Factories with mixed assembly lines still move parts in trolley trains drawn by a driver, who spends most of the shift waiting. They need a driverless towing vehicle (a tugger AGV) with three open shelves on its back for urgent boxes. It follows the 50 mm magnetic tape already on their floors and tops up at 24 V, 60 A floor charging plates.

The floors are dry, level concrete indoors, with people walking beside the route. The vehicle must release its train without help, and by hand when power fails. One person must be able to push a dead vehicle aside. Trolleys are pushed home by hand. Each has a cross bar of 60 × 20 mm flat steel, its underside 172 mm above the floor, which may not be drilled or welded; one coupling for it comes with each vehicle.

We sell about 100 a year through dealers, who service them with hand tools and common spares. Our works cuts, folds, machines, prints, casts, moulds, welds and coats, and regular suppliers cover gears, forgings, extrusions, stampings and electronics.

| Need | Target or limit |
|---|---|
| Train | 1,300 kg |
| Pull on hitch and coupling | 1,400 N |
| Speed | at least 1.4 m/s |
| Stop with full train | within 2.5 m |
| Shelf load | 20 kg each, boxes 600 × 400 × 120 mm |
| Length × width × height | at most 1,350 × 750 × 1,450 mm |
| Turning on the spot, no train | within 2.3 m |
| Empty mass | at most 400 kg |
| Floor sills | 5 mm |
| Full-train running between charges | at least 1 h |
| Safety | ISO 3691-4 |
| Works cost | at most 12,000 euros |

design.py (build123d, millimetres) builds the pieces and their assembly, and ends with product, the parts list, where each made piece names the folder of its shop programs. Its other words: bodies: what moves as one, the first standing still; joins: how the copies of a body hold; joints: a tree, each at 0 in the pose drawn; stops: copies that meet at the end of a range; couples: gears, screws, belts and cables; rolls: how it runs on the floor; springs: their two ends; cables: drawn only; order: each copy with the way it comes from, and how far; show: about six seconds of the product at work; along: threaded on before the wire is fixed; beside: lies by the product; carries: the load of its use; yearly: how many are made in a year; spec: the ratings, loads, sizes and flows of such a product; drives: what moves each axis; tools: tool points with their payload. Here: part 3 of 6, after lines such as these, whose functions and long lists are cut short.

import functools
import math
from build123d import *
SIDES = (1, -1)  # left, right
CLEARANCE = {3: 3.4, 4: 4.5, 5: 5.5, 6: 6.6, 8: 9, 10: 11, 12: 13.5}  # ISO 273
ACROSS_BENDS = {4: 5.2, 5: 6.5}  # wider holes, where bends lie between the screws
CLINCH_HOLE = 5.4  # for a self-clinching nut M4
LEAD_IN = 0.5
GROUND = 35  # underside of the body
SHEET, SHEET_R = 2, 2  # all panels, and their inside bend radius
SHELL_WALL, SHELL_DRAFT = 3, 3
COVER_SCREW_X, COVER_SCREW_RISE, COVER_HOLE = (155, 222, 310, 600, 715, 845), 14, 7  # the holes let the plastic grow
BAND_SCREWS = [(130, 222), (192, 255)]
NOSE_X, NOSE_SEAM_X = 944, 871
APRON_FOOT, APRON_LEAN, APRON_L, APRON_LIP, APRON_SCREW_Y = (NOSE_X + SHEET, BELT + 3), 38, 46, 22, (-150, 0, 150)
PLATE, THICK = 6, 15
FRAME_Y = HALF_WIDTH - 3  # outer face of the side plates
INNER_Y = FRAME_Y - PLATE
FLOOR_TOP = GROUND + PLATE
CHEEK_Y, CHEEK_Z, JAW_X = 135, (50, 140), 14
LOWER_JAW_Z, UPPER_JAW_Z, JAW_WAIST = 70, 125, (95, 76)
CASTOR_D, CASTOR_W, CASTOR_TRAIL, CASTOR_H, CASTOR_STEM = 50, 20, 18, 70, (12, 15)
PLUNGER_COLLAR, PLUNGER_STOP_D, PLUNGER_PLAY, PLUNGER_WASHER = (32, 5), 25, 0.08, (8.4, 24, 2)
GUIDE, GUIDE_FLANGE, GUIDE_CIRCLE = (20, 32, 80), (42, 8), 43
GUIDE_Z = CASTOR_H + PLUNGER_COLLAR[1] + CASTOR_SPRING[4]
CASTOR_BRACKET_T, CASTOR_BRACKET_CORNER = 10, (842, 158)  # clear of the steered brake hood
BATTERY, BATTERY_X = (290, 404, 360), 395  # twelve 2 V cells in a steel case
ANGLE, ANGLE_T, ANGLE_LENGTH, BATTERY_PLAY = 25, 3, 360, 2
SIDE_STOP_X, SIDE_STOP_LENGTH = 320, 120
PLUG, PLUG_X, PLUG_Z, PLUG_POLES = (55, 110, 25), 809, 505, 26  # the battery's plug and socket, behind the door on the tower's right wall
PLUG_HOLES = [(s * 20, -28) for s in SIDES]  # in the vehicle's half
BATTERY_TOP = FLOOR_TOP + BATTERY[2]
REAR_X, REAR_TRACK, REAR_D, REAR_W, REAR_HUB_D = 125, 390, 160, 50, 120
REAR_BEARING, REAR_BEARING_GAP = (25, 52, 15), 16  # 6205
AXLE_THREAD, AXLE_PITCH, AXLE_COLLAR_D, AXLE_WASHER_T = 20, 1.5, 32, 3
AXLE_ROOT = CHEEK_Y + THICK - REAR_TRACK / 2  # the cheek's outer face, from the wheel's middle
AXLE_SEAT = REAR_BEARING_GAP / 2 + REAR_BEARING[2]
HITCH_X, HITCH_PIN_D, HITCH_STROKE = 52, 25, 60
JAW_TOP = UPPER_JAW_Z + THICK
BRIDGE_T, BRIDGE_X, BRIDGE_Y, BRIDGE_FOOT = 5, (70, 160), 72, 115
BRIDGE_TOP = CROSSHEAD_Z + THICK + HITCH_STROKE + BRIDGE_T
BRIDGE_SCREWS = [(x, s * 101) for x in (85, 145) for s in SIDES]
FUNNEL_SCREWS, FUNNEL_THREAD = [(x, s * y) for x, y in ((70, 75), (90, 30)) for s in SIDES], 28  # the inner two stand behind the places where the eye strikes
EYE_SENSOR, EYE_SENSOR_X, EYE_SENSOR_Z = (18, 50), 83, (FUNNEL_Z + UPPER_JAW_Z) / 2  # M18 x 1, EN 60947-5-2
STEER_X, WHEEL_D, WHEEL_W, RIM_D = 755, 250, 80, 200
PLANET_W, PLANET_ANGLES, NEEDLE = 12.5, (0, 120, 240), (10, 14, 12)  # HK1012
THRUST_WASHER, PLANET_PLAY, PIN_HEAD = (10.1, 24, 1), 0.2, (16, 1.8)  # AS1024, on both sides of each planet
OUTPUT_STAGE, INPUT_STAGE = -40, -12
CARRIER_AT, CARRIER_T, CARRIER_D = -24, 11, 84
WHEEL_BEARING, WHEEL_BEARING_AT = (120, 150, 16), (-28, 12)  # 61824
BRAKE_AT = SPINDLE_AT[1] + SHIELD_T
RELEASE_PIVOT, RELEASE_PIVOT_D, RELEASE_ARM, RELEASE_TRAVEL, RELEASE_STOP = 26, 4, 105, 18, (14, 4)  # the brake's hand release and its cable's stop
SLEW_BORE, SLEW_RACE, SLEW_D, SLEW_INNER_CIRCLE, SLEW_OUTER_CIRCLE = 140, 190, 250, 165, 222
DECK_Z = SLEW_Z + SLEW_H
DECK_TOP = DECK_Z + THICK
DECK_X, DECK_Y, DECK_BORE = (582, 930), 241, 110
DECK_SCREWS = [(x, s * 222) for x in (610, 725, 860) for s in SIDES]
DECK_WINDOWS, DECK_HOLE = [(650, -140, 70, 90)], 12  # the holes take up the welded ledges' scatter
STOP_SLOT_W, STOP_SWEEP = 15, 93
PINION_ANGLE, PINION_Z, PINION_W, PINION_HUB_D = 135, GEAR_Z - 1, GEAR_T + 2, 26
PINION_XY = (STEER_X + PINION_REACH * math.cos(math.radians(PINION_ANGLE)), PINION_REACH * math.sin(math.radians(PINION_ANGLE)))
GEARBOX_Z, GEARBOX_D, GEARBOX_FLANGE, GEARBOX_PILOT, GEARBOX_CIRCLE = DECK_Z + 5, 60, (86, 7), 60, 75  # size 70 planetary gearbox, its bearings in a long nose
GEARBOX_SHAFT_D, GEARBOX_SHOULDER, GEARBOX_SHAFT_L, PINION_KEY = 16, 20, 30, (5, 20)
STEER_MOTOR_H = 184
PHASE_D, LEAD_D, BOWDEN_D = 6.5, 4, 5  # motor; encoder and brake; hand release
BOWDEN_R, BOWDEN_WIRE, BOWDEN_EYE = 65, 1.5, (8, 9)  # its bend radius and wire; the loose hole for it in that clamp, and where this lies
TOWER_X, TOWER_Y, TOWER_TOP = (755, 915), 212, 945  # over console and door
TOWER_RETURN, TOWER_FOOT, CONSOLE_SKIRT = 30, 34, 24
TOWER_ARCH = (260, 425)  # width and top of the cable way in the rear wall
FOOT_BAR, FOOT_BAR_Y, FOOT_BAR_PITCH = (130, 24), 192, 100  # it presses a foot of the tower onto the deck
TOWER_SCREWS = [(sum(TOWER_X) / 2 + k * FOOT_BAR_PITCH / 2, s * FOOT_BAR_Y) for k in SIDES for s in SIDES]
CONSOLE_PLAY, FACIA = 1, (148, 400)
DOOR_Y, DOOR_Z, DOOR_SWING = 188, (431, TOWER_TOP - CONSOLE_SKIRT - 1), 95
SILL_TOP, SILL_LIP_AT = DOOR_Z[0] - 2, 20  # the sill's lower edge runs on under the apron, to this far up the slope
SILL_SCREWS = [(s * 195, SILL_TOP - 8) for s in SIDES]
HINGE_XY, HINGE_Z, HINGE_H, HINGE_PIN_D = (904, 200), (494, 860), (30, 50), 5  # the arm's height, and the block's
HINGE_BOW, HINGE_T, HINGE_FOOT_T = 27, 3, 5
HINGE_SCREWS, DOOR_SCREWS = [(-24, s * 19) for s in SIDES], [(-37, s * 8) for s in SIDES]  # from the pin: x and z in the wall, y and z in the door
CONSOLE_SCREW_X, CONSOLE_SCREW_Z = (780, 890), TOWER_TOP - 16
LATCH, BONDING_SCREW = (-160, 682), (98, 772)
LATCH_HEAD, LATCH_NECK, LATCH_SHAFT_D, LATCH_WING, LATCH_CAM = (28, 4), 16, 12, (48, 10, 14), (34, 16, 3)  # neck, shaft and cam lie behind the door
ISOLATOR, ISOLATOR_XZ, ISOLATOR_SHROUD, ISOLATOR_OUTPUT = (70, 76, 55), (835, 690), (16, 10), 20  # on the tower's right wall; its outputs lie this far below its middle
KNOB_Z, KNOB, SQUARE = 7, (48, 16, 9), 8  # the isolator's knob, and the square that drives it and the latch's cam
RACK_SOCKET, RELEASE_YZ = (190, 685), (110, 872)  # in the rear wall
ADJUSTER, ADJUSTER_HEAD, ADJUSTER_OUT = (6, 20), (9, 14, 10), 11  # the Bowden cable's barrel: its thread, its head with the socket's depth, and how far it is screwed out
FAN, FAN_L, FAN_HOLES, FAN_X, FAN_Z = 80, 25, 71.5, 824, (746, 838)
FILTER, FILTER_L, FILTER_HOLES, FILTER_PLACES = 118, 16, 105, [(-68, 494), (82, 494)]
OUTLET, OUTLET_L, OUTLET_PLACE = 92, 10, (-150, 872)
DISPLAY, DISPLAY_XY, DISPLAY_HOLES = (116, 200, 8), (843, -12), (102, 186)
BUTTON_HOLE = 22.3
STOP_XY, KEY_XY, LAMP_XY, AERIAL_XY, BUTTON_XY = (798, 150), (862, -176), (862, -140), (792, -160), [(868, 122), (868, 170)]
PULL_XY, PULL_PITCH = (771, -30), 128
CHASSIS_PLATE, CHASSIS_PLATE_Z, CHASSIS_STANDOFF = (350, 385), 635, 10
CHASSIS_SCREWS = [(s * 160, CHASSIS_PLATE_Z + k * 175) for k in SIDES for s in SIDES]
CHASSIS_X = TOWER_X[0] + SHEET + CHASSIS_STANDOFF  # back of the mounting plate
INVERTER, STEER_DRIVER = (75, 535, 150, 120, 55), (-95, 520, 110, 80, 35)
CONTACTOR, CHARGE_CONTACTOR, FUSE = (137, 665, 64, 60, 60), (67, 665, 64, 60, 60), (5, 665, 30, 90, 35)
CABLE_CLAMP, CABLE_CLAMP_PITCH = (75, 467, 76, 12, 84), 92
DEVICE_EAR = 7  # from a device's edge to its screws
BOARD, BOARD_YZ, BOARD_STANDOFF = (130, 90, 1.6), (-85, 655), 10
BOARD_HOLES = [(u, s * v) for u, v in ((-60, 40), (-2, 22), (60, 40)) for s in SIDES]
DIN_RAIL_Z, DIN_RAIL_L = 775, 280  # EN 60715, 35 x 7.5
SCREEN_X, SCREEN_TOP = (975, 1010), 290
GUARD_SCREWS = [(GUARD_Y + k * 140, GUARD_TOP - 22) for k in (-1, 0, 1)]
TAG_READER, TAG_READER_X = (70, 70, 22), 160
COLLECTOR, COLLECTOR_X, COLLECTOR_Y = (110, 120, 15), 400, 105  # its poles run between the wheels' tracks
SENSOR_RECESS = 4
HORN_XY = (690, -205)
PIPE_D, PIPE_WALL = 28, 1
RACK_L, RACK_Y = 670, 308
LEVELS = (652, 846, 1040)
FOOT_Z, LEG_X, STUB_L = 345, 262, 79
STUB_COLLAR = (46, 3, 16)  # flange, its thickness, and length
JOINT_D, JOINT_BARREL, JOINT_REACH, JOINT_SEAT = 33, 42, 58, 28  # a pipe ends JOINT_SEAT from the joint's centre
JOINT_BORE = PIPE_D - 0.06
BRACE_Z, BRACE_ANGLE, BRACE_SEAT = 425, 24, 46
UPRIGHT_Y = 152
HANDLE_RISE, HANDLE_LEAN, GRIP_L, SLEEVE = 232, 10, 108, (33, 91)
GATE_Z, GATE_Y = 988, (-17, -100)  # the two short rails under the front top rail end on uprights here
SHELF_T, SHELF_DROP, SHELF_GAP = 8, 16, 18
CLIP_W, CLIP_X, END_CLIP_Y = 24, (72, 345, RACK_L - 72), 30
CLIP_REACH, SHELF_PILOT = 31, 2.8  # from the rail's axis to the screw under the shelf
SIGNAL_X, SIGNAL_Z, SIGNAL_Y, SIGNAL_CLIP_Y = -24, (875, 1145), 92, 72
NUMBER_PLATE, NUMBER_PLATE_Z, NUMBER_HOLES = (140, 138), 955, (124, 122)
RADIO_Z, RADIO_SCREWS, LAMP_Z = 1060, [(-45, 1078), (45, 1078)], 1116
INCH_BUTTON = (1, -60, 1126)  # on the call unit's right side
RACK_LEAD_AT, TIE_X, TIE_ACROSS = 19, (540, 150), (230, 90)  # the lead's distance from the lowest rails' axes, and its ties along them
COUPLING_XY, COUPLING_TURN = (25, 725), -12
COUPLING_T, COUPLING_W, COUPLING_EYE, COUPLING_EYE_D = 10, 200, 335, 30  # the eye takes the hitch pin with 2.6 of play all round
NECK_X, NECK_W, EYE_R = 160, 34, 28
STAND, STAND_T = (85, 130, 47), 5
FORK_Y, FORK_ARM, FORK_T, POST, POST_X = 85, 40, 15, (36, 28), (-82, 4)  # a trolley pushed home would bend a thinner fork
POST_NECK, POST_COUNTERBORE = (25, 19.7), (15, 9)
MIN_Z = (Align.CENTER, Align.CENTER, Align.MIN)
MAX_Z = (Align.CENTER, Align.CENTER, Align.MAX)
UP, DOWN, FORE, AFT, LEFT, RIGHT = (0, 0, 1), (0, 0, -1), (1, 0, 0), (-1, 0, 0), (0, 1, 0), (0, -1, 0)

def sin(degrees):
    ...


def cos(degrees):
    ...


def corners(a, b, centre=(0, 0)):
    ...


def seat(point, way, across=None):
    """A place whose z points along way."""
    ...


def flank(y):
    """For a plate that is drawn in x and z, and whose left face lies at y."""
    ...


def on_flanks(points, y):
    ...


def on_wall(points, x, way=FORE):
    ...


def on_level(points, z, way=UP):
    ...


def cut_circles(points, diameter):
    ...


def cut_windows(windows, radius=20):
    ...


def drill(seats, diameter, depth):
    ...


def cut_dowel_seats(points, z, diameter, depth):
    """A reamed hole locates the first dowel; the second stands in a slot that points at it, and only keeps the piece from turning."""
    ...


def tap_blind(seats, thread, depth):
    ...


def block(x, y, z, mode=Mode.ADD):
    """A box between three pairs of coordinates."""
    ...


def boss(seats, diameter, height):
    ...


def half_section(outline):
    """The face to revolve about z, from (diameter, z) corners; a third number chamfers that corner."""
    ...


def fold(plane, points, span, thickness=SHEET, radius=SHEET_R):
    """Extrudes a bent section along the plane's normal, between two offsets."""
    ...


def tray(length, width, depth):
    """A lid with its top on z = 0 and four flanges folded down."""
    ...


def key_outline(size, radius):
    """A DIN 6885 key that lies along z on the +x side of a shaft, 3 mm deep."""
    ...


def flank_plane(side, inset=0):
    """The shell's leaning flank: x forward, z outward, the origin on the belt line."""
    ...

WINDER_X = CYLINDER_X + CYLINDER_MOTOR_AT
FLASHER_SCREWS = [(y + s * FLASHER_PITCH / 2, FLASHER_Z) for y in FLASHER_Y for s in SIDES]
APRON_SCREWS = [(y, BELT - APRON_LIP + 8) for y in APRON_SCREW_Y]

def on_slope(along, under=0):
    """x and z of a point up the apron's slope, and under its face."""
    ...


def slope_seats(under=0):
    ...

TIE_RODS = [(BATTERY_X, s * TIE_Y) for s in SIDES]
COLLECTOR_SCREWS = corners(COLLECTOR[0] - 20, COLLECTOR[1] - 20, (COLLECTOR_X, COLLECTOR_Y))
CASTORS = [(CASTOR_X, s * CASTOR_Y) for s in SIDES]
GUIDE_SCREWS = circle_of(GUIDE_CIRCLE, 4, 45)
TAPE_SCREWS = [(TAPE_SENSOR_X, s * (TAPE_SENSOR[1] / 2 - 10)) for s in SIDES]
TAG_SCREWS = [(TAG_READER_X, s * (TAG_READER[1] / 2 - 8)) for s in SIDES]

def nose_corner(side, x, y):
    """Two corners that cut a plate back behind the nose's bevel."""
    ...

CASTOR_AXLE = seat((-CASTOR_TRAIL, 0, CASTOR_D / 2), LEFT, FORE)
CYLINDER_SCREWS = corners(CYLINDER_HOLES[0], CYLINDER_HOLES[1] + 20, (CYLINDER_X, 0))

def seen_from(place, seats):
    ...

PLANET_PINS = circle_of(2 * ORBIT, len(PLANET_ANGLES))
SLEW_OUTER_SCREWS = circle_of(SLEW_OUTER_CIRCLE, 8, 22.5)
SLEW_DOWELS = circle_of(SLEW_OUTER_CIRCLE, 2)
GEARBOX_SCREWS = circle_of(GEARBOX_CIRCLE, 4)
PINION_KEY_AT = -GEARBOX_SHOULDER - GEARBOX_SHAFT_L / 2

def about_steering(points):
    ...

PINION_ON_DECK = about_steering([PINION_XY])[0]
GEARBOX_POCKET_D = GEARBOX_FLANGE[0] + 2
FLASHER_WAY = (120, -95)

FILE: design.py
def make_deck():
    """Drawn about the steering axis. The curved slot is the steering's hard stop."""
    x0, x1 = DECK_X[0] - STEER_X, DECK_X[1] - STEER_X
    with BuildPart() as part:
        with BuildSketch() as sketch:
            Polygon((x0, -DECK_Y), *nose_corner(-1, x1, DECK_Y), *nose_corner(1, x1, DECK_Y), (x0, DECK_Y), align=None)
            fillet(sketch.vertices(), 10)
            cut_windows([(x - STEER_X, y, a, b) for x, y, a, b in DECK_WINDOWS])
            SlotArc(Edge.make_circle(SLEW_INNER_CIRCLE / 2, start_angle=180 - STOP_SWEEP, end_angle=180 + STOP_SWEEP), STOP_SLOT_W, mode=Mode.SUBTRACT)
            cut_circles([(0, 0)], DECK_BORE)
            cut_circles([FLASHER_WAY], 30)
            cut_circles(SLEW_OUTER_SCREWS, CLEARANCE[10])
            cut_circles(about_steering(DECK_SCREWS), DECK_HOLE)
            cut_circles(about_steering(TOWER_SCREWS + [HORN_XY]), 8)
            cut_circles([PINION_ON_DECK], GEARBOX_PILOT)
            cut_circles([(PINION_ON_DECK[0] + x, PINION_ON_DECK[1] + y) for x, y in GEARBOX_SCREWS], 5)
        extrude(amount=THICK)
        drill(on_level([PINION_ON_DECK], THICK), GEARBOX_POCKET_D, DECK_TOP - GEARBOX_Z)
        cut_dowel_seats(SLEW_DOWELS, THICK, 8, THICK)
    return part.part


def make_steering_motor():
    """Planetary gearbox, servo motor and encoder, standing on the gearbox's flange; the plugs are on top."""
    (flange, t), nose = GEARBOX_FLANGE, 1 - GEARBOX_SHOULDER
    with BuildPart() as part:
        revolve(half_section([(25.1, nose), (GEARBOX_PILOT, nose, 1), (GEARBOX_PILOT, 0), (flange, 0, LEAD_IN), (flange, t, LEAD_IN), (GEARBOX_D, t), (GEARBOX_D, 60), (0, 60), (0, 25), (25.1, 25)]), Axis.Z)
        with BuildSketch(Plane.XY.offset(60)) as sketch:
            Rectangle(GEARBOX_D, GEARBOX_D)
            chamfer(sketch.vertices(), 6)
        extrude(amount=100)
        boss([Pos(0, 0, 160)], 54, STEER_MOTOR_H - 160)
        block((-10, 20), (-15, 15), (STEER_MOTOR_H, STEER_MOTOR_H + 14))
        drill(on_level(GEARBOX_SCREWS, t), CLEARANCE[5], t)
    return part.part


def make_steering_shaft():
    end = -GEARBOX_SHOULDER - GEARBOX_SHAFT_L
    with BuildPart() as part:
        revolve(half_section([(0, end), (GEARBOX_SHAFT_D, end, LEAD_IN), (GEARBOX_SHAFT_D, -GEARBOX_SHOULDER), (25, -GEARBOX_SHOULDER), (25, 25), (0, 25)]), Axis.Z)
        extrude(Pos(0, 0, PINION_KEY_AT) * key_outline(PINION_KEY, GEARBOX_SHAFT_D / 2), amount=PINION_KEY[0], mode=Mode.SUBTRACT)
        drill([seat((0, 0, end), DOWN)], 5, 15)
    return part.part


# ================================================================ Control tower

CASE_X, CASE_Y = (TOWER_X[0] + SHEET, TOWER_X[1] - SHEET), TOWER_Y - SHEET

FAN_SCREWS = [p for z in FAN_Z for p in corners(FAN_HOLES, FAN_HOLES, (FAN_X, z))]
FILTER_SCREWS = [p for place in FILTER_PLACES for p in corners(FILTER_HOLES, FILTER_HOLES, place)]
OUTLET_SCREWS = corners(FAN_HOLES, FAN_HOLES, OUTLET_PLACE)
CONSOLE_SEATS = on_flanks([(x, CONSOLE_SCREW_Z) for x in CONSOLE_SCREW_X], TOWER_Y)
CONSOLE_PLACE = Pos(sum(TOWER_X) / 2, 0, TOWER_TOP)
CONSOLE_BUTTONS = [STOP_XY, KEY_XY, LAMP_XY, AERIAL_XY, *BUTTON_XY]
SOCKET_SEAT, RELEASE_SEAT = (seat((CASE_X[0], *place), AFT, RIGHT) for place in (RACK_SOCKET, RELEASE_YZ))
LATCH_SEAT = seat((TOWER_X[1], *LATCH), FORE, RIGHT)
ISOLATOR_SEAT = seat((ISOLATOR_XZ[0], -CASE_Y, ISOLATOR_XZ[1]), RIGHT, FORE)
PLUG_SEAT = seat((PLUG_X, SHEET - CASE_Y, PLUG_Z), LEFT, FORE)
PLUG_SCREW_SEATS = [PLUG_SEAT * s for s in on_level(PLUG_HOLES, -SHEET, DOWN)]
HINGES = [Pos(*HINGE_XY, z) for z in HINGE_Z]
HINGE_WALL, HINGE_DOOR = CASE_Y - SHEET - HINGE_XY[1], CASE_X[1] - HINGE_XY[0]  # from the pin to the inner faces of wall and door
BLOCK_SEATS = [seat((x, HINGE_WALL, z), LEFT) for x, z in HINGE_SCREWS]
ARM_SEATS = on_wall(DOOR_SCREWS, HINGE_DOOR)
HINGE_SCREW_SEATS, DOOR_SCREW_SEATS = ([place * s * Pos(0, 0, SHEET) for place in HINGES for s in seats] for seats in (BLOCK_SEATS, ARM_SEATS))
DISPLAY_SCREWS = corners(*DISPLAY_HOLES, DISPLAY_XY)
PULL_SCREWS = [(PULL_XY[0], PULL_XY[1] + s * PULL_PITCH / 2) for s in SIDES]
DEVICES = (INVERTER, STEER_DRIVER, CONTACTOR, CHARGE_CONTACTOR, FUSE)
DIN_RAIL_SCREWS = [(s * (DIN_RAIL_L / 2 - 8), DIN_RAIL_Z) for s in SIDES]
BOARD_SCREWS = [(BOARD_YZ[0] + u, BOARD_YZ[1] + v) for u, v in BOARD_HOLES]
DEVICE_FLANGE = 4


def device_holes(device):
    """Two diagonal screws."""
    y, z, width, height, _ = device
    return [(y + s * (width / 2 - DEVICE_EAR), z + s * (height / 2 - DEVICE_EAR)) for s in SIDES]


DEVICE_SCREWS = [p for device in DEVICES for p in device_holes(device)] + [(CABLE_CLAMP[0] + s * CABLE_CLAMP_PITCH / 2, CABLE_CLAMP[1]) for s in SIDES]


def make_tower():
    (x0, x1), bend = CASE_X, SHEET + SHEET_R
    left = [(x1, CASE_Y - TOWER_RETURN), (x1, CASE_Y), (x0, CASE_Y)]
    with BuildPart() as part:
        fold(Plane.XY, left + [(x, -y) for x, y in reversed(left)], (DECK_TOP + 2 * bend, TOWER_TOP - bend))
        for s in SIDES:
            foot = [(s * (CASE_Y - TOWER_FOOT), DECK_TOP), (s * CASE_Y, DECK_TOP), (s * CASE_Y, DECK_TOP + 3 * bend)]
            fold(Plane.YZ, foot[::s], (x0 + 2 * bend, x1 - 2 * bend))
        with BuildSketch(Plane.YZ.offset(x0)):
            with Locations((0, DECK_TOP)):
                RectangleRounded(TOWER_ARCH[0], 2 * (TOWER_ARCH[1] - DECK_TOP), 25)
        extrude(amount=SHEET, mode=Mode.SUBTRACT)
        drill(on_level(TOWER_SCREWS, DECK_TOP + SHEET), CLEARANCE[8], SHEET)
        drill(on_wall(SILL_SCREWS, x1) + on_wall(OUTLET_SCREWS, x0, AFT), CLINCH_HOLE, SHEET)
        drill(CONSOLE_SEATS, CLINCH_HOLE, 2 * SHEET)
        drill(on_wall(CHASSIS_SCREWS, x0, AFT), 7.1, SHEET)
        drill([SOCKET_SEAT, RELEASE_SEAT, ISOLATOR_SEAT], BUTTON_HOLE, SHEET)
        drill(PLUG_SCREW_SEATS, CLEARANCE[5], SHEET)
        drill(on_wall([OUTLET_PLACE], x0, AFT) + [seat((FAN_X, CASE_Y, z), LEFT) for z in FAN_Z], FAN - 4, SHEET)
        drill([seat((x, CASE_Y, z), LEFT) for x, z in FAN_SCREWS] + HINGE_SCREW_SEATS, CLEARANCE[4], SHEET)
    return part.part


def make_foot_bar():
    with BuildPart() as part:
        with BuildSketch():
            RectangleRounded(*FOOT_BAR, 4)
            cut_circles([(s * FOOT_BAR_PITCH / 2, 0) for s in SIDES], CLEARANCE[8])
        extrude(amount=PLATE)
    return part.part


def make_sill():
    """It ties the tower's returns together under the door, and carries the apron's upper edge."""
    x, (lip_x, lip_z) = TOWER_X[1], on_slope(SILL_LIP_AT, SHEET)
    knee = lip_z + (lip_x - x) * cos(APRON_LEAN) / sin(APRON_LEAN)
    with BuildPart() as part:
        fold(Plane.XZ, [(lip_x, lip_z), (x, knee), (x, SILL_TOP)], (2 - CASE_Y, CASE_Y - 2))
        fillet(part.edges().filter_by(Axis.X).group_by(Axis.Z)[-1], 3)
        drill(on_wall(SILL_SCREWS, x), ACROSS_BENDS[4], SHEET)
        drill(slope_seats(SHEET), CLINCH_HOLE, SHEET)
    return part.part


def make_door():
    x = TOWER_X[1]
    with BuildPart() as part:
        with BuildSketch(Plane.YZ.offset(x)):
            with Locations((0, sum(DOOR_Z) / 2)):
                RectangleRounded(2 * DOOR_Y, DOOR_Z[1] - DOOR_Z[0], 4)
            cut_circles(FILTER_PLACES, FILTER - 10)
            cut_circles(FILTER_SCREWS, CLINCH_HOLE)
            cut_circles([BONDING_SCREW], CLEARANCE[4])
            cut_circles([LATCH], BUTTON_HOLE)
        extrude(amount=-SHEET)
        drill(DOOR_SCREW_SEATS, ACROSS_BENDS[4], SHEET)
    return part.part


def make_hinge_block():
    """Drawn about its pin. The arm's spoke meets the bar between the two lugs when the door is open."""
    arm, height = HINGE_H
    with BuildPart() as part:
        block((-32, -8), (HINGE_WALL - HINGE_FOOT_T, HINGE_WALL), (-height / 2, height / 2))
        for z in (arm / 2 + 0.2, -height / 2):
            with BuildSketch(Plane.XY.offset(z)):
                Polygon((-14, HINGE_WALL), (-14, 0), (0, -16), (6.5, -16), (6.5, HINGE_WALL - 3), (3.5, HINGE_WALL), align=None)
            extrude(amount=(height - arm) / 2 - 0.2)
        Cylinder(HINGE_PIN_D / 2, height)
        with BuildSketch():
            with Locations(Rot(0, 0, DOOR_SWING) * Pos(-8, -HINGE_T / 2)):
                Rectangle(7, 3, align=Align.MAX)
        extrude(amount=height / 2, both=True)
        drill(BLOCK_SEATS, 4, HINGE_FOOT_T)
    return part.part


def make_hinge_arm():
    """Drawn about its pin. Its bow reaches round the tower's return to the door."""
    inner, foot = HINGE_BOW - HINGE_T, HINGE_DOOR - HINGE_FOOT_T
    with BuildPart() as part:
        with BuildSketch():
            Circle(HINGE_BOW)
            Circle(inner, mode=Mode.SUBTRACT)
            with Locations((HINGE_DOOR, HINGE_T / 2)):
                Rectangle(2 * HINGE_BOW, 2 * HINGE_BOW, align=Align.MAX, mode=Mode.INTERSECT)
            Rectangle(inner + 1, HINGE_T, align=(Align.MAX, Align.CENTER))
            with Locations((foot, -inner)):
                Rectangle(HINGE_FOOT_T, 20, align=(Align.MIN, Align.MAX))
            Circle(HINGE_PIN_D)
            Circle(HINGE_PIN_D / 2 + 0.05, mode=Mode.SUBTRACT)
        extrude(amount=HINGE_H[0] / 2, both=True)
        drill(ARM_SEATS, 4, HINGE_FOOT_T)
    return part.part


LATCH_LUG = (4, 10)  # on the wing's shaft: its width and reach
LATCH_TAIL = seat((0, 0, 0.3 - LATCH_NECK - LATCH_CAM[2]), DOWN)


def make_latch_housing():
    """The wing's lug runs a quarter turn in the recess in its head."""
    (d, height), bore, (lug, reach) = LATCH_HEAD, LATCH_SHAFT_D + 0.1, LATCH_LUG
    with BuildPart() as part:
        revolve(half_section([(bore, 0.1 - LATCH_NECK), (22, 0.1 - LATCH_NECK, 1), (22, 0), (d, 0), (d, height, 1), (bore, height)]), Axis.Z)
        with BuildSketch(Plane.XY.offset(height)):
            with Locations((-lug / 2, -lug / 2)):
                Rectangle(d, d, align=Align.MIN)
            Circle(reach + 1, mode=Mode.INTERSECT)
        extrude(amount=-3, mode=Mode.SUBTRACT)
    return part.part


def make_latch_wing():
    (length, width, height), top, (lug, reach), end = LATCH_WING, LATCH_HEAD[1], LATCH_LUG, LATCH_TAIL.position.Z
    with BuildPart() as part:
        revolve(half_section([(0, -LATCH_NECK), (LATCH_SHAFT_D, -LATCH_NECK), (LATCH_SHAFT_D, top), (24, top), (24, top + 4, 1), (0, top + 4)]), Axis.Z)
        with BuildSketch(Plane.XY.offset(top)):
            SlotOverall(length, width, rotation=90)
        extrude(amount=height)
        fillet(part.faces().sort_by(Axis.Z)[-1].edges(), 3)
        block((0, reach), (-lug / 2, lug / 2), (top - 2.5, top))
        block((-SQUARE / 2, SQUARE / 2), (-SQUARE / 2, SQUARE / 2), (end, -LATCH_NECK))
        drill([LATCH_TAIL], 5, 10)
    return part.part


def make_latch_cam():
    """Cranked round the ring nut, it grips behind the tower's return."""
    reach, width, thickness = LATCH_CAM
    with BuildPart() as part:
        fold(Plane.XZ, [(reach, -2 * SHEET), (21.5, -2 * SHEET), (14, -LATCH_NECK), (-width / 2, -LATCH_NECK)], (-width / 2, width / 2), thickness, 2)
        chamfer(part.faces().sort_by(Axis.Z)[-1].edges().filter_by(Axis.X), 1)
        Box(SQUARE + 0.1, SQUARE + 0.1, 4 * LATCH_NECK, mode=Mode.SUBTRACT)
    return part.part


def cut_control_holes():
    """Through a sheet that lies under z = 0, about the console's middle."""
    drill(seen_from(CONSOLE_PLACE, on_level(DISPLAY_SCREWS + PULL_SCREWS, TOWER_TOP)), CLEARANCE[4], SHEET)
    drill(seen_from(CONSOLE_PLACE, on_level(CONSOLE_BUTTONS, TOWER_TOP)), BUTTON_HOLE, SHEET)
    with BuildSketch() as window:
        with Locations((DISPLAY_XY[0] - sum(TOWER_X) / 2, DISPLAY_XY[1])):
            RectangleRounded(DISPLAY[0] - 26, DISPLAY[1] - 26, 3)
    extrude(window.sketch, amount=-SHEET, mode=Mode.SUBTRACT)


def make_console():
    with BuildPart() as part:
        tray(TOWER_X[1] - TOWER_X[0] + CONSOLE_PLAY, 2 * TOWER_Y, CONSOLE_SKIRT)
        drill(seen_from(CONSOLE_PLACE, CONSOLE_SEATS), ACROSS_BENDS[4], SHEET)
        cut_control_holes()
    return part.part


def make_facia():
    """The plate on the console; the controls clamp it down."""
    with BuildPart() as part:
        with BuildSketch():
            RectangleRounded(*FACIA, 12)
        extrude(amount=-SHEET)
        cut_control_holes()
    return part.part


def make_mounting_plate():
    with BuildPart() as part:
        with BuildSketch():
            with Locations((0, CHASSIS_PLATE_Z)):
                RectangleRounded(*CHASSIS_PLATE, 6)
            cut_circles(CHASSIS_SCREWS, CLEARANCE[5])
            cut_circles(DEVICE_SCREWS + DIN_RAIL_SCREWS, CLINCH_HOLE)
            cut_circles(BOARD_SCREWS, 4.2)
        extrude(amount=SHEET)
    return part.part


def make_vehicle_board():
    with BuildPart() as part:
        with BuildSketch():
            RectangleRounded(BOARD[0], BOARD[1], 3)
            cut_circles(BOARD_HOLES, 3.2)
        extrude(amount=BOARD[2])
    return part.part


def device_studs(device, count):
    """Where its terminal studs stand, along the lower edge."""
    return [((k - (count - 1) / 2) * (device[2] - 16) / count, 2 * DEVICE_EAR + 12 - device[3] / 2) for k in range(count)]


DEVICE_STUDS = {INVERTER: device_studs(INVERTER, 5), STEER_DRIVER: device_studs(STEER_DRIVER, 3), FUSE: [(0, -20), (0, 20)],
                **dict.fromkeys((CONTACTOR, CHARGE_CONTACTOR), [(-18, 0), (18, 0)])}
PHASE_RISE = INVERTER[4] - 4
LEAD_RISE, LEAD_Y = 76, (18, 10)  # in the tower's clamp


def make_device(device):
    """A case on a flange, with terminal studs and a signal plug."""
    y, z, width, height, depth = device
    with BuildPart() as part:
        with BuildSketch():
            RectangleRounded(width, height, 3)
            cut_circles([(u - y, v - z) for u, v in device_holes(device)], CLEARANCE[4])
        extrude(amount=DEVICE_FLANGE)
        with BuildSketch():
            RectangleRounded(width - 2, height - 4 * DEVICE_EAR, 4)
        extrude(amount=depth - 10)
        boss(on_level(DEVICE_STUDS[device], depth - 10), 10, 10)
        if width > 100:
            block((-25, 25), (height / 2 - 34, height / 2 - 20), (depth - 10, depth))
    return part.part


def make_cable_clamp():
    """It takes the pull and the twist of the fork's five leads."""
    _, _, width, height, depth = CABLE_CLAMP
    with BuildPart() as part:
        with BuildSketch():
            SlotCenterToCenter(CABLE_CLAMP_PITCH, height)
            cut_circles([(s * CABLE_CLAMP_PITCH / 2, 0) for s in SIDES], CLEARANCE[4])
        extrude(amount=DEVICE_FLANGE)
        Box(width, height, depth, align=MIN_Z)
        drill([seat((u, height / 2, PHASE_RISE), LEFT) for u, _ in DEVICE_STUDS[INVERTER][1:4]], PHASE_D, height)
        drill([seat((u, height / 2, LEAD_RISE), LEFT) for u in LEAD_Y], LEAD_D, height)
    return part.part


def make_din_rail():
    right = [(17.5, 7.5), (12.5, 7.5), (12.5, 1)]
    with BuildPart() as part:
        fold(Plane.YZ, right + [(-y, z) for y, z in reversed(right)], (-DIN_RAIL_L / 2, DIN_RAIL_L / 2), 1, 0.8)
        drill(on_level([(y, 0) for y, _ in DIN_RAIL_SCREWS], 1), CLEARANCE[4], 1)
    return part.part


def make_din_module(module):
    """Its foot clips round the rail; terminals run along the upper and lower steps."""
    _, width, height, depth, count = module
    with BuildPart() as part:
        block((-width / 2, width / 2), (-height / 2, height / 2), (4.5, depth - 20))
        block((-width / 2, width / 2), (15 - height / 2, height / 2 - 15), (depth - 20, depth))
        block((-width, width), (-15.5, 15.5), (0, 7.5), Mode.SUBTRACT)
        block((-width, width), (-17.5, 17.5), (6.5, 7.5), Mode.SUBTRACT)
        drill(on_level([((k - count // 2) * width / (count + 1), s * (height / 2 - 7)) for k in range(count) for s in SIDES], depth - 20), 5, 4)
    return part.part


def make_fan():
    with BuildPart() as part:
        with BuildSketch():
            RectangleRounded(FAN, FAN, 4)
            Circle(FAN / 2 - 2, mode=Mode.SUBTRACT)
            cut_circles(corners(FAN_HOLES, FAN_HOLES), CLEARANCE[4])
        extrude(amount=FAN_L)
        boss([Location()], 32, FAN_L - 2)
        with PolarLocations(FAN / 4, 4):
            Box(FAN / 2 - 2, 3, 3, align=MIN_Z)
        with Locations((0, 0, FAN_L / 2 + 1)), PolarLocations(25, 7, 10):
            Box(22, 20, 1.5, rotation=(35, 0, 0))
    return part.part


def make_fan_guard():
    """Diamonds on an upright cross, in a ring."""
    radius, bar = FAN / 2 + 1, 3
    with BuildPart() as part:
        with BuildSketch():
            for side in (62, 46, 30):
                Rectangle(side, side, rotation=45)
                Rectangle(side - 2 * bar, side - 2 * bar, rotation=45, mode=Mode.SUBTRACT)
            with PolarLocations(29, 4):
                Rectangle(22, bar)
            Circle(radius - 1, mode=Mode.INTERSECT)
            add(Circle(radius, mode=Mode.PRIVATE) - Circle(radius - bar, mode=Mode.PRIVATE))
            with PolarLocations(radius + 3, 4, 45):
                Rectangle(9, bar)
            with Locations(*corners(FAN_HOLES, FAN_HOLES)):
                Circle(4.2)
            cut_circles(corners(FAN_HOLES, FAN_HOLES), CLEARANCE[4])
        extrude(amount=2)
    return part.part


def louvres(pitch):
    with BuildSketch() as sketch:
        with GridLocations(pitch * 0.42, 12, 2, int(pitch / 12)):
            Rectangle(pitch * 0.38, 7)
    return sketch.sketch


def ring_slots():
    with BuildSketch() as sketch:
        for radius in (50, 39, 28):
            Circle(radius)
            Circle(radius - 8, mode=Mode.SUBTRACT)
        with PolarLocations(30, 8):
            Rectangle(44, 4, mode=Mode.SUBTRACT)
    return sketch.sketch


def make_filter(size, pitch, depth, slots):
    """A housing with its mat behind a grille."""
    with BuildPart() as part:
        with BuildSketch():
            RectangleRounded(size, size, 6)
        extrude(amount=depth)
        chamfer(part.faces().sort_by(Axis.Z)[-1].edges(), 2)
        extrude(Pos(0, 0, depth) * slots, amount=5, dir=DOWN, mode=Mode.SUBTRACT)
        drill([seat((0, 0, 0), DOWN)], size - 14, depth - 5)
        drill(on_level(corners(pitch, pitch), depth), CLEARANCE[4], depth)
        drill(on_level(corners(pitch, pitch), depth), 8.5, depth - 4)
    return part.part


def make_display():
    with BuildPart() as part:
        with BuildSketch():
            RectangleRounded(DISPLAY[0], DISPLAY[1], 6)
        extrude(amount=DISPLAY[2])
        chamfer(part.faces().sort_by(Axis.Z)[-1].edges(), 2)
        with Locations((0, 0, DISPLAY[2])):
            Box(88, 154, 1, align=MAX_Z, mode=Mode.SUBTRACT)
        with BuildSketch():
            RectangleRounded(DISPLAY[0] - 28, DISPLAY[1] - 28, 3)
        extrude(amount=-30)
        drill(on_level(corners(*DISPLAY_HOLES), 0, DOWN), 4, 7)
    return part.part


BUTTON_NECK, BUTTON_DEPTH = 14, 42  # the M22 neck, and the contacts behind it


def make_panel_part(head):
    """A part for a 22 mm hole, from the outline of its head."""
    with BuildPart() as part:
        revolve(half_section([(0, -BUTTON_DEPTH), (19, -BUTTON_DEPTH), (19, -BUTTON_NECK), (22, -BUTTON_NECK), (22, 0), *head]), Axis.Z)
    return part.part


def make_stop_button():
    return make_panel_part([(29, 0), (29, 10), (22, 12), (22, 20), (40, 22), (40, 30, 2), (26, 35), (0, 36)])


def make_push_button():
    return make_panel_part([(29, 0), (29, 7, 1.5), (23, 7), (23, 9, 1), (0, 9)])


def make_aerial():
    return make_panel_part([(56, 0), (54, 20), (48, 30), (36, 35), (0, 36)])


def make_key_switch():
    with BuildPart() as part:
        add(make_panel_part([(30, 0), (30, 10, 2), (0, 10)]))
        with BuildSketch(Plane.XZ):
            with Locations((0, 22)):
                RectangleRounded(24, 28, 6)
        extrude(amount=3, both=True)
    return part.part


ISOLATOR_INPUTS = [seat((s * PLUG_POLES / 2, -ISOLATOR[1] / 2, -SHEET - PLUG[2] / 2), RIGHT) for s in (-1, 1)]  # battery, collector
ISOLATOR_OUTPUTS = on_level([(s * PLUG_POLES / 2, -ISOLATOR_OUTPUT) for s in (-1, 1)], -SHEET - ISOLATOR[2], DOWN)


def make_main_switch():
    """The two-pole isolator, with shrouded terminals. Its neck comes through the wall from inside, and a square drives the knob."""
    width, height, depth = ISOLATOR
    with BuildPart() as part:
        with BuildSketch(Plane.XY.offset(-SHEET)):
            RectangleRounded(width, height, 5)
        extrude(amount=-depth)
        boss(ISOLATOR_INPUTS + ISOLATOR_OUTPUTS, *ISOLATOR_SHROUD)
        boss([Pos(0, 0, -SHEET)], 22, SHEET + KNOB_Z)
        with Locations((0, 0, KNOB_Z)):
            Box(SQUARE, SQUARE, 3, align=MIN_Z)
        drill([Pos(0, 0, KNOB_Z + 3)], 4, 10)
    return part.part


def make_switch_knob():
    length, width, height = KNOB
    with BuildPart() as part:
        with BuildSketch():
            SlotOverall(length, width, rotation=90)
        extrude(amount=height)
        boss([Location()], 28, 3)
        Box(SQUARE + 0.1, SQUARE + 0.1, 3.3, align=MIN_Z, mode=Mode.SUBTRACT)
        drill([Pos(0, 0, height)], CLEARANCE[4], height)
        drill([Pos(0, 0, height)], 8, 3)
    return part.part


SOCKET_HEAD, RACK_PLUG_L = 8, 46


def make_rack_socket():
    """M12 x 1, IEC 61076-2-101."""
    return make_panel_part([(29, 0), (29, SOCKET_HEAD, 1.5), (12, SOCKET_HEAD), (12, 0), (0, 0)])


def make_rack_plug():
    with BuildPart() as part:
        revolve(half_section([(0, -7), (12, -7, LEAD_IN), (12, 0), (15, 0), (15, 14), (13, 14), (13, 34), (7, RACK_PLUG_L), (0, RACK_PLUG_L)]), Axis.Z)
    return part.part


RELEASE_FOOT, RELEASE_COLLAR, RELEASE_END = 4 - BUTTON_DEPTH, (12, 4), -BUTTON_DEPTH - 10
ADJUSTER_AT = RELEASE_END - ADJUSTER_OUT


def make_release_guide():
    """The handle's collar runs in it from stop to stop, and its foot is tapped for the adjuster."""
    (d, height), top = RELEASE_COLLAR, 6
    end = RELEASE_FOOT + height + RELEASE_TRAVEL
    with BuildPart() as part:
        add(make_panel_part([(29, 0), (29, top, 1.5), (0, top)]))
        boss([Pos(0, 0, RELEASE_END)], 14, -BUTTON_DEPTH - RELEASE_END)
        drill([Pos(0, 0, top)], 8.1, top - end)
        drill([Pos(0, 0, end)], d + 0.1, end - RELEASE_FOOT)
        drill([Pos(0, 0, RELEASE_FOOT)], ADJUSTER[0], RELEASE_FOOT - RELEASE_END)
    return part.part


def make_release_adjuster():
    """Screwed out, it takes up the wire's slack. The sheath's ferrule swivels in its head as the fork steers."""
    (d, length), (head, height, depth), bore = ADJUSTER, ADJUSTER_HEAD, BOWDEN_WIRE + 1
    with BuildPart() as part:
        revolve(half_section([(bore, -length), (d, -length, LEAD_IN), (d, 0), (head, 0), (head, height, LEAD_IN), (BOWDEN_D + 0.1, height), (BOWDEN_D + 0.1, height - depth), (bore, height - depth)]), Axis.Z)
    return part.part


def make_release_handle():
    """Pulled, it frees the brake; a twist locks it there."""
    d, height = RELEASE_COLLAR
    with BuildPart() as part:
        revolve(half_section([(0, RELEASE_FOOT), (d, RELEASE_FOOT), (d, RELEASE_FOOT + height), (8, RELEASE_FOOT + height), (8, 26), (0, 26)]), Axis.Z)
        with BuildSketch(Plane.XY.offset(26)):
            SlotOverall(64, 14)
        extrude(amount=12)
        fillet(part.faces().sort_by(Axis.Z)[-1].edges(), 3)
    return part.part


def make_pull():
    with BuildPart() as part:
        with BuildSketch(Plane.YZ):
            RectangleRounded(PULL_PITCH + 16, 64, 26)
            RectangleRounded(PULL_PITCH - 16, 42, 14, mode=Mode.SUBTRACT)
        extrude(amount=8, both=True)
        split(bisect_by=Plane.XY)
        drill(on_level([(0, s * PULL_PITCH / 2) for s in SIDES], 0, DOWN), 4, 10)
    return part.part


# ================================================================ Rack

LOW, MID, TOP = LEVELS
END = JOINT_BARREL / 2  # a pipe that ends in a joint's barrel reaches this far past its centre
BRACE_SPAN = (RACK_L - LEG_X) / cos(BRACE_ANGLE)
BRACE_TOP = BRACE_Z + BRACE_SPAN * sin(BRACE_ANGLE)
PIPES = {
    "Front post": TOP + END - FOOT_Z - JOINT_SEAT,
    "Rear post": TOP - LOW + 2 * END,
    "Rack leg": LOW - FOOT_Z - 2 * JOINT_SEAT,
    "Side rail": RACK_L - 2 * JOINT_SEAT,
    "Cross rail": 2 * (RACK_Y - JOINT_SEAT),
    "Foot rail": RACK_L - LEG_X - 2 * JOINT_SEAT,
    "Brace": int(BRACE_SPAN - 2 * BRACE_SEAT),
    "Rear upright": MID - LOW - 2 * JOINT_SEAT,
    "Front upright": GATE_Z + END - MID - JOINT_SEAT,
    "Left gate rail": RACK_Y - GATE_Y[0] - 2 * JOINT_SEAT,
    "Right gate rail": RACK_Y + GATE_Y[1] - 2 * JOINT_SEAT,
    "Handle post": HANDLE_RISE - 2 * JOINT_SEAT,
    "Handle bar": 2 * (UPRIGHT_Y + END),
    "Handle grip": GRIP_L,
}
GRIP_SEAT = 17


def make_pipe(length):
    with BuildPart() as part:
        with BuildSketch():
            Circle(PIPE_D / 2)
            Circle(PIPE_D / 2 - PIPE_WALL, mode=Mode.SUBTRACT)
        extrude(amount=length)
    return part.part


def make_front_post():
    return make_pipe(PIPES["Front post"])


def make_rear_post():
    return make_pipe(PIPES["Rear post"])


def make_rack_leg():
    return make_pipe(PIPES["Rack leg"])


def make_side_rail():
    return make_pipe(PIPES["Side rail"])


def make_cross_rail():
    return make_pipe(PIPES["Cross rail"])


def make_foot_rail():
    return make_pipe(PIPES["Foot rail"])


def make_brace():
    return make_pipe(PIPES["Brace"])


def make_rear_upright():
    return make_pipe(PIPES["Rear upright"])


def make_front_upright():
    return make_pipe(PIPES["Front upright"])


def make_left_gate_rail():
    return make_pipe(PIPES["Left gate rail"])


def make_right_gate_rail():
    return make_pipe(PIPES["Right gate rail"])


def make_handle_post():
    return make_pipe(PIPES["Handle post"])


def make_handle_bar():
    return make_pipe(PIPES["Handle bar"])


def make_handle_grip():
    return make_pipe(PIPES["Handle grip"])


STUB_THREAD = 20


def make_rack_stub():
    with BuildPart() as part:
        revolve(half_section([(0, 0), (PIPE_D, 0, LEAD_IN), (PIPE_D, STUB_L, 1.5), (0, STUB_L)]), Axis.Z)
        tap_blind([seat((0, 0, 0), DOWN)], 12, STUB_THREAD)
    return part.part


def make_stub_collar():
    """It covers the side panel's notch."""
    flange, thickness, length = STUB_COLLAR
    with BuildPart() as part:
        revolve(half_section([(JOINT_BORE, 0), (flange, 0), (flange, thickness, 1), (JOINT_D, thickness), (JOINT_D, length, 1), (JOINT_BORE, length)]), Axis.Z)
    return part.part


def make_joint(*arms, gusset=0):
    """Pressed halves that M6 bolts draw round a through pipe along z and the ends of other pipes.

    An arm is (turn about z, rise toward z, where its pipe ends, its length).
    """
    frames = [Plane(origin=(0, 0, 0), x_dir=(-sin(turn), cos(turn), 0), z_dir=(cos(turn) * cos(rise), sin(turn) * cos(rise), sin(rise))) for turn, rise, _, _ in arms]
    with BuildPart() as part:
        Cylinder(JOINT_D / 2, JOINT_BARREL)
        for frame, (_, _, start, length) in zip(frames, arms):
            with Locations(frame.location):
                Box(22, JOINT_D - 4, start, align=MIN_Z)
                with Locations((0, 0, start - 2)):
                    Cylinder(JOINT_D / 2, length - start + 2, align=MIN_Z)
                if start >= JOINT_SEAT:
                    with Locations((0, 0, start - 8)):
                        Cylinder(5, JOINT_D - 1, rotation=(0, 90, 0))
        if gusset:
            with BuildSketch(Plane.XZ):
                Polygon((12, 0), (gusset, 0), (gusset, 17), (12, gusset * 0.75), align=None)
            extrude(amount=2, both=True)
        Cylinder(JOINT_BORE / 2, 4 * JOINT_REACH, mode=Mode.SUBTRACT)
        for frame, (_, _, start, length) in zip(frames, arms):
            drill([frame.offset(length + 1).location], JOINT_BORE, length + 1 - start)
    return part.part


def arm(turn, rise=0, start=JOINT_SEAT, length=JOINT_REACH):
    return turn, rise, start, length


def make_pipe_cap():
    plug = PIPE_D - 2 * PIPE_WALL + 0.7
    with BuildPart() as part:
        revolve(half_section([(0, -12), (plug, -12, 1), (plug, 0), (PIPE_D, 0), (PIPE_D, 4, 2), (0, 4)]), Axis.Z)
    return part.part


def make_shelf_clip():
    """A band round the rail along x, with a tongue toward +y on which the shelf lies."""
    with BuildPart() as part:
        with BuildSketch(Plane.YZ):
            Circle(PIPE_D / 2 + 1.5)
            with Locations((0, -SHELF_DROP - 2)):
                Rectangle(SHELF_GAP + 24, 2, align=(Align.MIN, Align.MIN))
                Rectangle(6, 6, align=(Align.CENTER, Align.MIN))
            Circle(PIPE_D / 2, mode=Mode.SUBTRACT)
        extrude(amount=CLIP_W / 2, both=True)
        drill([Pos(0, CLIP_REACH, -SHELF_DROP)], 4, 2)
    return part.part


def make_cable_tie():
    """A band round a rail along z, and round the lead that lies toward +x."""
    slant = math.degrees(math.acos((PIPE_D - LEAD_D) / 2 / RACK_LEAD_AT))
    with BuildPart() as part:
        with BuildSketch():
            for grow, mode in ((1, Mode.ADD), (0, Mode.SUBTRACT)):
                rail, lead = PIPE_D / 2 + grow, LEAD_D / 2 + grow
                touch = [(rail * cos(slant), -rail * sin(slant)), (RACK_LEAD_AT + lead * cos(slant), -lead * sin(slant))]
                with BuildLine():
                    for s in SIDES:
                        Line(*[(x, s * y) for x, y in touch])
                    for (x, y), middle in zip(touch, (-rail, RACK_LEAD_AT + lead)):
                        ThreePointArc((x, y), (middle, 0), (x, -y))
                make_face(mode=mode)
        extrude(amount=2.4, both=True)
    return part.part


SHELF_SCREWS = [(x, s * (RACK_Y - CLIP_REACH)) for s in SIDES for x in CLIP_X] + [(x, END_CLIP_Y) for x in (CLIP_REACH, RACK_L - CLIP_REACH)]


def make_shelf():
    length, width = RACK_L - 2 * SHELF_GAP, 2 * (RACK_Y - SHELF_GAP)
    with BuildPart() as part:
        with BuildSketch() as sketch:
            Rectangle(length, width)
            chamfer(sketch.vertices(), 12)
            cut_circles([(x - RACK_L / 2, y) for x, y in SHELF_SCREWS], SHELF_PILOT)
        extrude(amount=SHELF_T)
    return part.part


def make_panel_clip():
    """A band round the rail along y, with a tapped pad toward -x."""
    pad = -SIGNAL_X - SHEET
    with BuildPart() as part:
        with BuildSketch(Plane.XZ):
            Circle(PIPE_D / 2 + 1.5)
            Rectangle(pad, 22, align=(Align.MAX, Align.CENTER))
            Circle(PIPE_D / 2, mode=Mode.SUBTRACT)
        extrude(amount=CLIP_W / 2, both=True)
        drill([seat((-pad, 0, 0), AFT)], 4, pad - PIPE_D / 2 + 1)
    return part.part


NUMBER_SCREWS = corners(*NUMBER_HOLES, (0, NUMBER_PLATE_Z))
SIGNAL_SCREWS = [(s * SIGNAL_CLIP_Y, TOP) for s in SIDES]
RADIO_BASE, RADIO_HEAD, RADIO_DEPTH, LAMP_LEAD = 150, 100, 52, 34
RADIO_PLACE = Pos(SIGNAL_X + SHEET, 0, RADIO_Z)
INCH_SEAT = seat(INCH_BUTTON, RIGHT)
INCH_SOCKET = RADIO_PLACE.inverse() * INCH_SEAT


def make_signal_panel():
    right = [(SIGNAL_Y, SIGNAL_Z[0]), (SIGNAL_Y, TOP + 12), (RADIO_HEAD / 2, SIGNAL_Z[1])]
    with BuildPart() as part:
        with BuildSketch() as sketch:
            Polygon(*right, *[(-y, z) for y, z in reversed(right)], align=None)
            fillet(sketch.vertices(), 6)
            cut_circles(SIGNAL_SCREWS + RADIO_SCREWS, CLEARANCE[4])
            cut_circles(NUMBER_SCREWS, CLINCH_HOLE)
            cut_circles([(0, LAMP_Z)], CLEARANCE[12])
        extrude(amount=SHEET)
    return part.part


def make_number_plate():
    with BuildPart() as part:
        with BuildSketch():
            RectangleRounded(*NUMBER_PLATE, 5)
            cut_circles(corners(*NUMBER_HOLES), CLEARANCE[4])
        extrude(amount=SHEET)
    return part.part


def make_radio():
    """The call unit, with its stub aerial; its back lies on x = 0."""
    height = SIGNAL_Z[1] - RADIO_Z
    with BuildPart() as part:
        for z, width, depth in ((0, RADIO_BASE, RADIO_DEPTH), (height, RADIO_HEAD, RADIO_DEPTH - 6)):
            with BuildSketch(Plane.XY.offset(z)):
                RectangleRounded(depth, width, 6, align=(Align.MIN, Align.CENTER))
        loft()
        with Locations((20, 0, height)):
            Cone(18, 15, 44, align=MIN_Z)
        fillet(part.edges().sort_by(Axis.Z)[-1], 4)
        drill(on_wall([(y, z - RADIO_Z) for y, z in RADIO_SCREWS], 0, AFT), 4, 10)
        drill(on_wall([(0, LAMP_Z - RADIO_Z)], 0, AFT), 12, 14)
        drill(on_wall([(0, LAMP_Z - RADIO_Z)], 0, AFT), 8, LAMP_LEAD)
        boss([INCH_SOCKET * Pos(0, 0, -12)], 24, 12)
        drill([INCH_SOCKET], 12, 14)
        drill([INCH_SOCKET], 8, LAMP_LEAD)
    return part.part


def make_inch_button():
    """The vehicle backs only while it is held."""
    with BuildPart() as part:
        revolve(half_section([(0, -12), (12, -12), (12, 0), (22, 0), (22, 7, 1), (16, 7), (16, 10, 1), (0, 10)]), Axis.Z)
    return part.part


def make_lamp():
    with BuildPart() as part:
        revolve(half_section([(0, -12), (12, -12), (12, 0), (44, 0), (44, 28), (0, 28)]), Axis.Z)
        fillet(part.edges().sort_by(Axis.Z)[-1], 12)
    return part.part


# ================================================================ Trolley coupling

CLAMP_POSTS = [(x, s * FORK_Y) for x in POST_X for s in SIDES]
FORK_Z = COUPLING_T + STAND[2]

def make_drawbar():
    half = [(-15, -COUPLING_W / 2), (STAND[0] + 20, -COUPLING_W / 2), (NECK_X, -NECK_W / 2), (COUPLING_EYE, -NECK_W / 2)]
    with BuildPart() as part:
        with BuildSketch() as sketch:
            Polygon(*half, *[(x, -y) for x, y in reversed(half)], align=None)
            fillet([v for v in sketch.vertices() if v.X < COUPLING_EYE], 15)
            with Locations((COUPLING_EYE, 0)):
                Circle(EYE_R)
            cut_circles([(COUPLING_EYE, 0)], COUPLING_EYE_D)
        extrude(amount=COUPLING_T)
    return part.part


def make_coupling_stand():
    length, width, height = STAND
    with BuildPart() as part:
        fold(Plane.XZ, [(length, 0), (length, height), (0, height), (0, 0)], (-width / 2, width / 2), STAND_T, STAND_T)
    return part.part


def make_coupling_rib():
    with BuildPart() as part:
        with BuildSketch():
            Polygon((0, 0), (85, 0), (85, 6), (0, STAND[2] - 2 * STAND_T), align=None)
        extrude(amount=STAND_T / 2, both=True)
    return part.part


def make_coupling_fork():
    """It is clamped under the trolley's cross bar, which carries the whole coupling."""
    inner, outer, end = FORK_ARM / 2 - FORK_Y, -FORK_ARM / 2 - FORK_Y, POST_X[0] - FORK_ARM / 2
    half = [(15, inner), (end, inner), (end, outer), (30, outer), (STAND[0] - 18, -FORK_Y + 30)]
    with BuildPart() as part:
        with BuildSketch() as sketch:
            Polygon(*half, *[(x, -y) for x, y in reversed(half)], align=None)
            fillet(sketch.vertices(), 10)
            cut_circles(CLAMP_POSTS, 8)
        extrude(amount=FORK_T)
    return part.part


def make_clamp_post():
    """Its neck takes the pull; it is lower than the bar, so that the screw draws the head down on the bar's edge."""
    (d, height), (neck, under), (bore, depth) = POST, POST_NECK, POST_COUNTERBORE
    with BuildPart() as part:
        revolve(half_section([(CLEARANCE[8], 0), (neck, 0, LEAD_IN), (neck, under), (d, under, LEAD_IN), (d, height, 3), (bore, height), (bore, height - depth), (CLEARANCE[8], height - depth)]), Axis.Z)
    return part.part


# ================================================================ Places

HERE = Location()
STEER = Pos(STEER_X, 0)
HUB = seat((STEER_X, 0, WHEEL_D / 2), LEFT, FORE)
PINION = Pos(*PINION_XY, 0) * Rot(0, 0, PINION_ANGLE + 180)
REAR_WHEELS = [seat((REAR_X, s * REAR_TRACK / 2, REAR_D / 2), (0, s, 0), FORE) for s in SIDES]
COUPLING = Pos(*COUPLING_XY) * Rot(0, 0, COUPLING_TURN)
DEVICE_X = CHASSIS_X + SHEET
LEANING = Vector(sin(HANDLE_LEAN), 0, cos(HANDLE_LEAN))
GRIP_WAY = Vector(-cos(HANDLE_LEAN), 0, sin(HANDLE_LEAN))
HANDLE_FEET = [Vector(0, s * UPRIGHT_Y, TOP) for s in SIDES]
HANDLE_HEADS = [foot + LEANING * HANDLE_RISE for foot in HANDLE_FEET]
BRACE_WAY = Vector(cos(BRACE_ANGLE), 0, sin(BRACE_ANGLE))
POSTS = [(0, -RACK_Y), (RACK_L, -RACK_Y), (RACK_L, RACK_Y), (0, RACK_Y)]
REAR_BEARING_AT = (-AXLE_SEAT, REAR_BEARING_GAP / 2)
ROD_Z = (GROUND - 9, BATTERY_TOP + PLATE + 9)
RELEASE_LEVER = HUB * Pos(0, 0, BRAKE_AT + RELEASE_PIVOT)
EYE_SENSOR_SEAT = seat((EYE_SENSOR_X, 0, EYE_SENSOR_Z), FORE)
STAGES = (INPUT_STAGE, OUTPUT_STAGE)
RELEASE_SPRING_SEAT = HUB * Pos(0, -RELEASE_ARM, BRAKE_AT + RELEASE_STOP[1])
CASTOR_PLACES = [Pos(x, y) for x, y in CASTORS]
CASTOR_SPRING_Z = CASTOR_H + PLUNGER_COLLAR[1]
WINDER = Pos(WINDER_X, 0, BRIDGE_TOP)


def in_hub(z, points=((0, 0),), way=UP):
    return [HUB * (Pos(x, y, z) if way == UP else seat((x, y, z), way)) for x, y in points]


def on_plate(y, z, rise=0):
    return seat((DEVICE_X + rise, y, z), FORE, LEFT)


def all_of(place, seats):
    return [place * s for s in seats]


def behind(seats, depth):
    """The same seats from the far side."""
    return [s * Pos(0, 0, -depth) * Rot(180, 0, 0) for s in seats]


# The sheets that are too thin to tap, and their clinch nuts
CLINCHED = {
    "Tail band": behind(on_flanks(BAND_SCREWS, FRAME_Y), SHEET),
    "Nose panel": behind(on_wall(FLASHER_SCREWS + APRON_SCREWS, NOSE_X), SHEET),
    "Scanner guard": behind(on_wall(GUARD_SCREWS, SCREEN_X[1], AFT), SHEET),
    "Tower": behind(on_wall(SILL_SCREWS, CASE_X[1]) + on_wall(OUTLET_SCREWS, CASE_X[0], AFT), SHEET) + behind(CONSOLE_SEATS, 2 * SHEET),
    "Door": behind(on_wall(FILTER_SCREWS, TOWER_X[1]), SHEET),
    "Sill": behind(slope_seats(SHEET), SHEET),
    "Mounting plate": behind(on_wall(DEVICE_SCREWS + DIN_RAIL_SCREWS, DEVICE_X), SHEET),
    "Signal panel": behind(on_wall(NUMBER_SCREWS, SIGNAL_X, AFT), SHEET),
}
FAN_SEATS = [seat((x, CASE_Y + 2, z), LEFT) for x, z in FAN_SCREWS]

# Every piece that has more than one copy
PLACES = {
    "Clinch nut": [place for places in CLINCHED.values() for place in places],
    "Side plate": [flank(FRAME_Y), flank(-INNER_Y)],
    "Ledge": [Pos(0, 0, DECK_Z - THICK / 2) * Rot(turn, 0, 0) for turn in (0, 180)],
    "Cover rail": [flank_plane(s, SHELL_WALL).location * Pos(0, -s * COVER_SCREW_RISE) for s in SIDES],
    "Cheek": [flank(CHEEK_Y + THICK), flank(-CHEEK_Y)],
    "Battery angle": [seat((BATTERY_X + s * (BATTERY[0] / 2 + BATTERY_PLAY), 0, FLOOR_TOP), (0, -s, 0), (s, 0, 0)) for s in SIDES],
    "Battery stop": [seat((SIDE_STOP_X, s * (BATTERY[1] / 2 + BATTERY_PLAY), FLOOR_TOP), (s, 0, 0), (0, s, 0)) for s in SIDES],
    "Castor bracket": [Pos(0, 0, GUIDE_Z + GUIDE_FLANGE[1] + CASTOR_BRACKET_T / 2) * Rot(turn, 0, 0) for turn in (0, 180)],
    "Castor guide": on_level(CASTORS, GUIDE_Z),
    "Guide screw": [place * s for place in CASTOR_PLACES for s in on_level(GUIDE_SCREWS, GUIDE_Z, DOWN)],
    "Castor plunger": on_level(CASTORS, CASTOR_H),
    "Castor spring": on_level(CASTORS, CASTOR_SPRING_Z),
    "Plunger washer": on_level(CASTORS, GUIDE_Z + GUIDE[2]),
    "Plunger screw": on_level(CASTORS, GUIDE_Z + GUIDE[2] + PLUNGER_WASHER[2]),
    "Castor head": CASTOR_PLACES,
    "Castor fork": CASTOR_PLACES,
    "Castor wheel": [place * CASTOR_AXLE for place in CASTOR_PLACES],
    "Plug screw": PLUG_SCREW_SEATS,
    "Plug nut": behind(PLUG_SCREW_SEATS, SHEET + PLUG[2]),
    "Tie rod": on_level(TIE_RODS, ROD_Z[1]),
    "Tie nut": on_level(TIE_RODS, BATTERY_TOP + PLATE) + on_level(TIE_RODS, GROUND, DOWN),
    "Rear hub": REAR_WHEELS,
    "Rear tyre": REAR_WHEELS,
    "Rear tyre band": REAR_WHEELS,
    "Rear axle": REAR_WHEELS,
    "Rear spacer": REAR_WHEELS,
    "Rear bearing inner": [w * Pos(0, 0, z) for w in REAR_WHEELS for z in REAR_BEARING_AT],
    "Rear bearing outer": [w * Pos(0, 0, z) for w in REAR_WHEELS for z in REAR_BEARING_AT],
    "Axle washer": [w * Pos(0, 0, AXLE_SEAT) for w in REAR_WHEELS],
    "Wheel nut": [w * Pos(0, 0, AXLE_SEAT + AXLE_WASHER_T) for w in REAR_WHEELS],
    "Axle nut": behind(REAR_WHEELS, THICK - AXLE_ROOT),
    "Hitch bush": [Pos(HITCH_X, 0, JAW_TOP), seat((HITCH_X, 0, LOWER_JAW_Z), DOWN)],
    "Funnel screw": on_level(FUNNEL_SCREWS, LOWER_JAW_Z, DOWN),
    "Bridge screw": on_level(BRIDGE_SCREWS, JAW_TOP + BRIDGE_T),
    "Cylinder screw": on_level(CYLINDER_SCREWS, BRIDGE_TOP + 6),
    "Sensor screw": on_level(COLLECTOR_SCREWS + TAPE_SCREWS, GROUND - COLLECTOR[2] + SENSOR_RECESS, DOWN),
    "Reader screw": on_level(TAG_SCREWS, LOWER_JAW_Z - TAG_READER[2] + SENSOR_RECESS, DOWN),
    "Wheel bearing inner": [HUB * Pos(0, 0, z) for z in WHEEL_BEARING_AT],
    "Wheel bearing outer": [HUB * Pos(0, 0, z) for z in WHEEL_BEARING_AT],
    "Planet": [place for z in STAGES for place in in_hub(z + PLANET_PLAY / 2, PLANET_PINS)],
    "Needle bearing": [place for z in STAGES for place in in_hub(z + (PLANET_PLAY + PLANET_W - NEEDLE[2]) / 2, PLANET_PINS)],
    "Thrust washer": [place for rise in (-THRUST_WASHER[2], PLANET_W + PLANET_PLAY) for z in STAGES for place in in_hub(z + rise, PLANET_PINS)],
    "Carrier pin": in_hub(CARRIER_AT, PLANET_PINS),
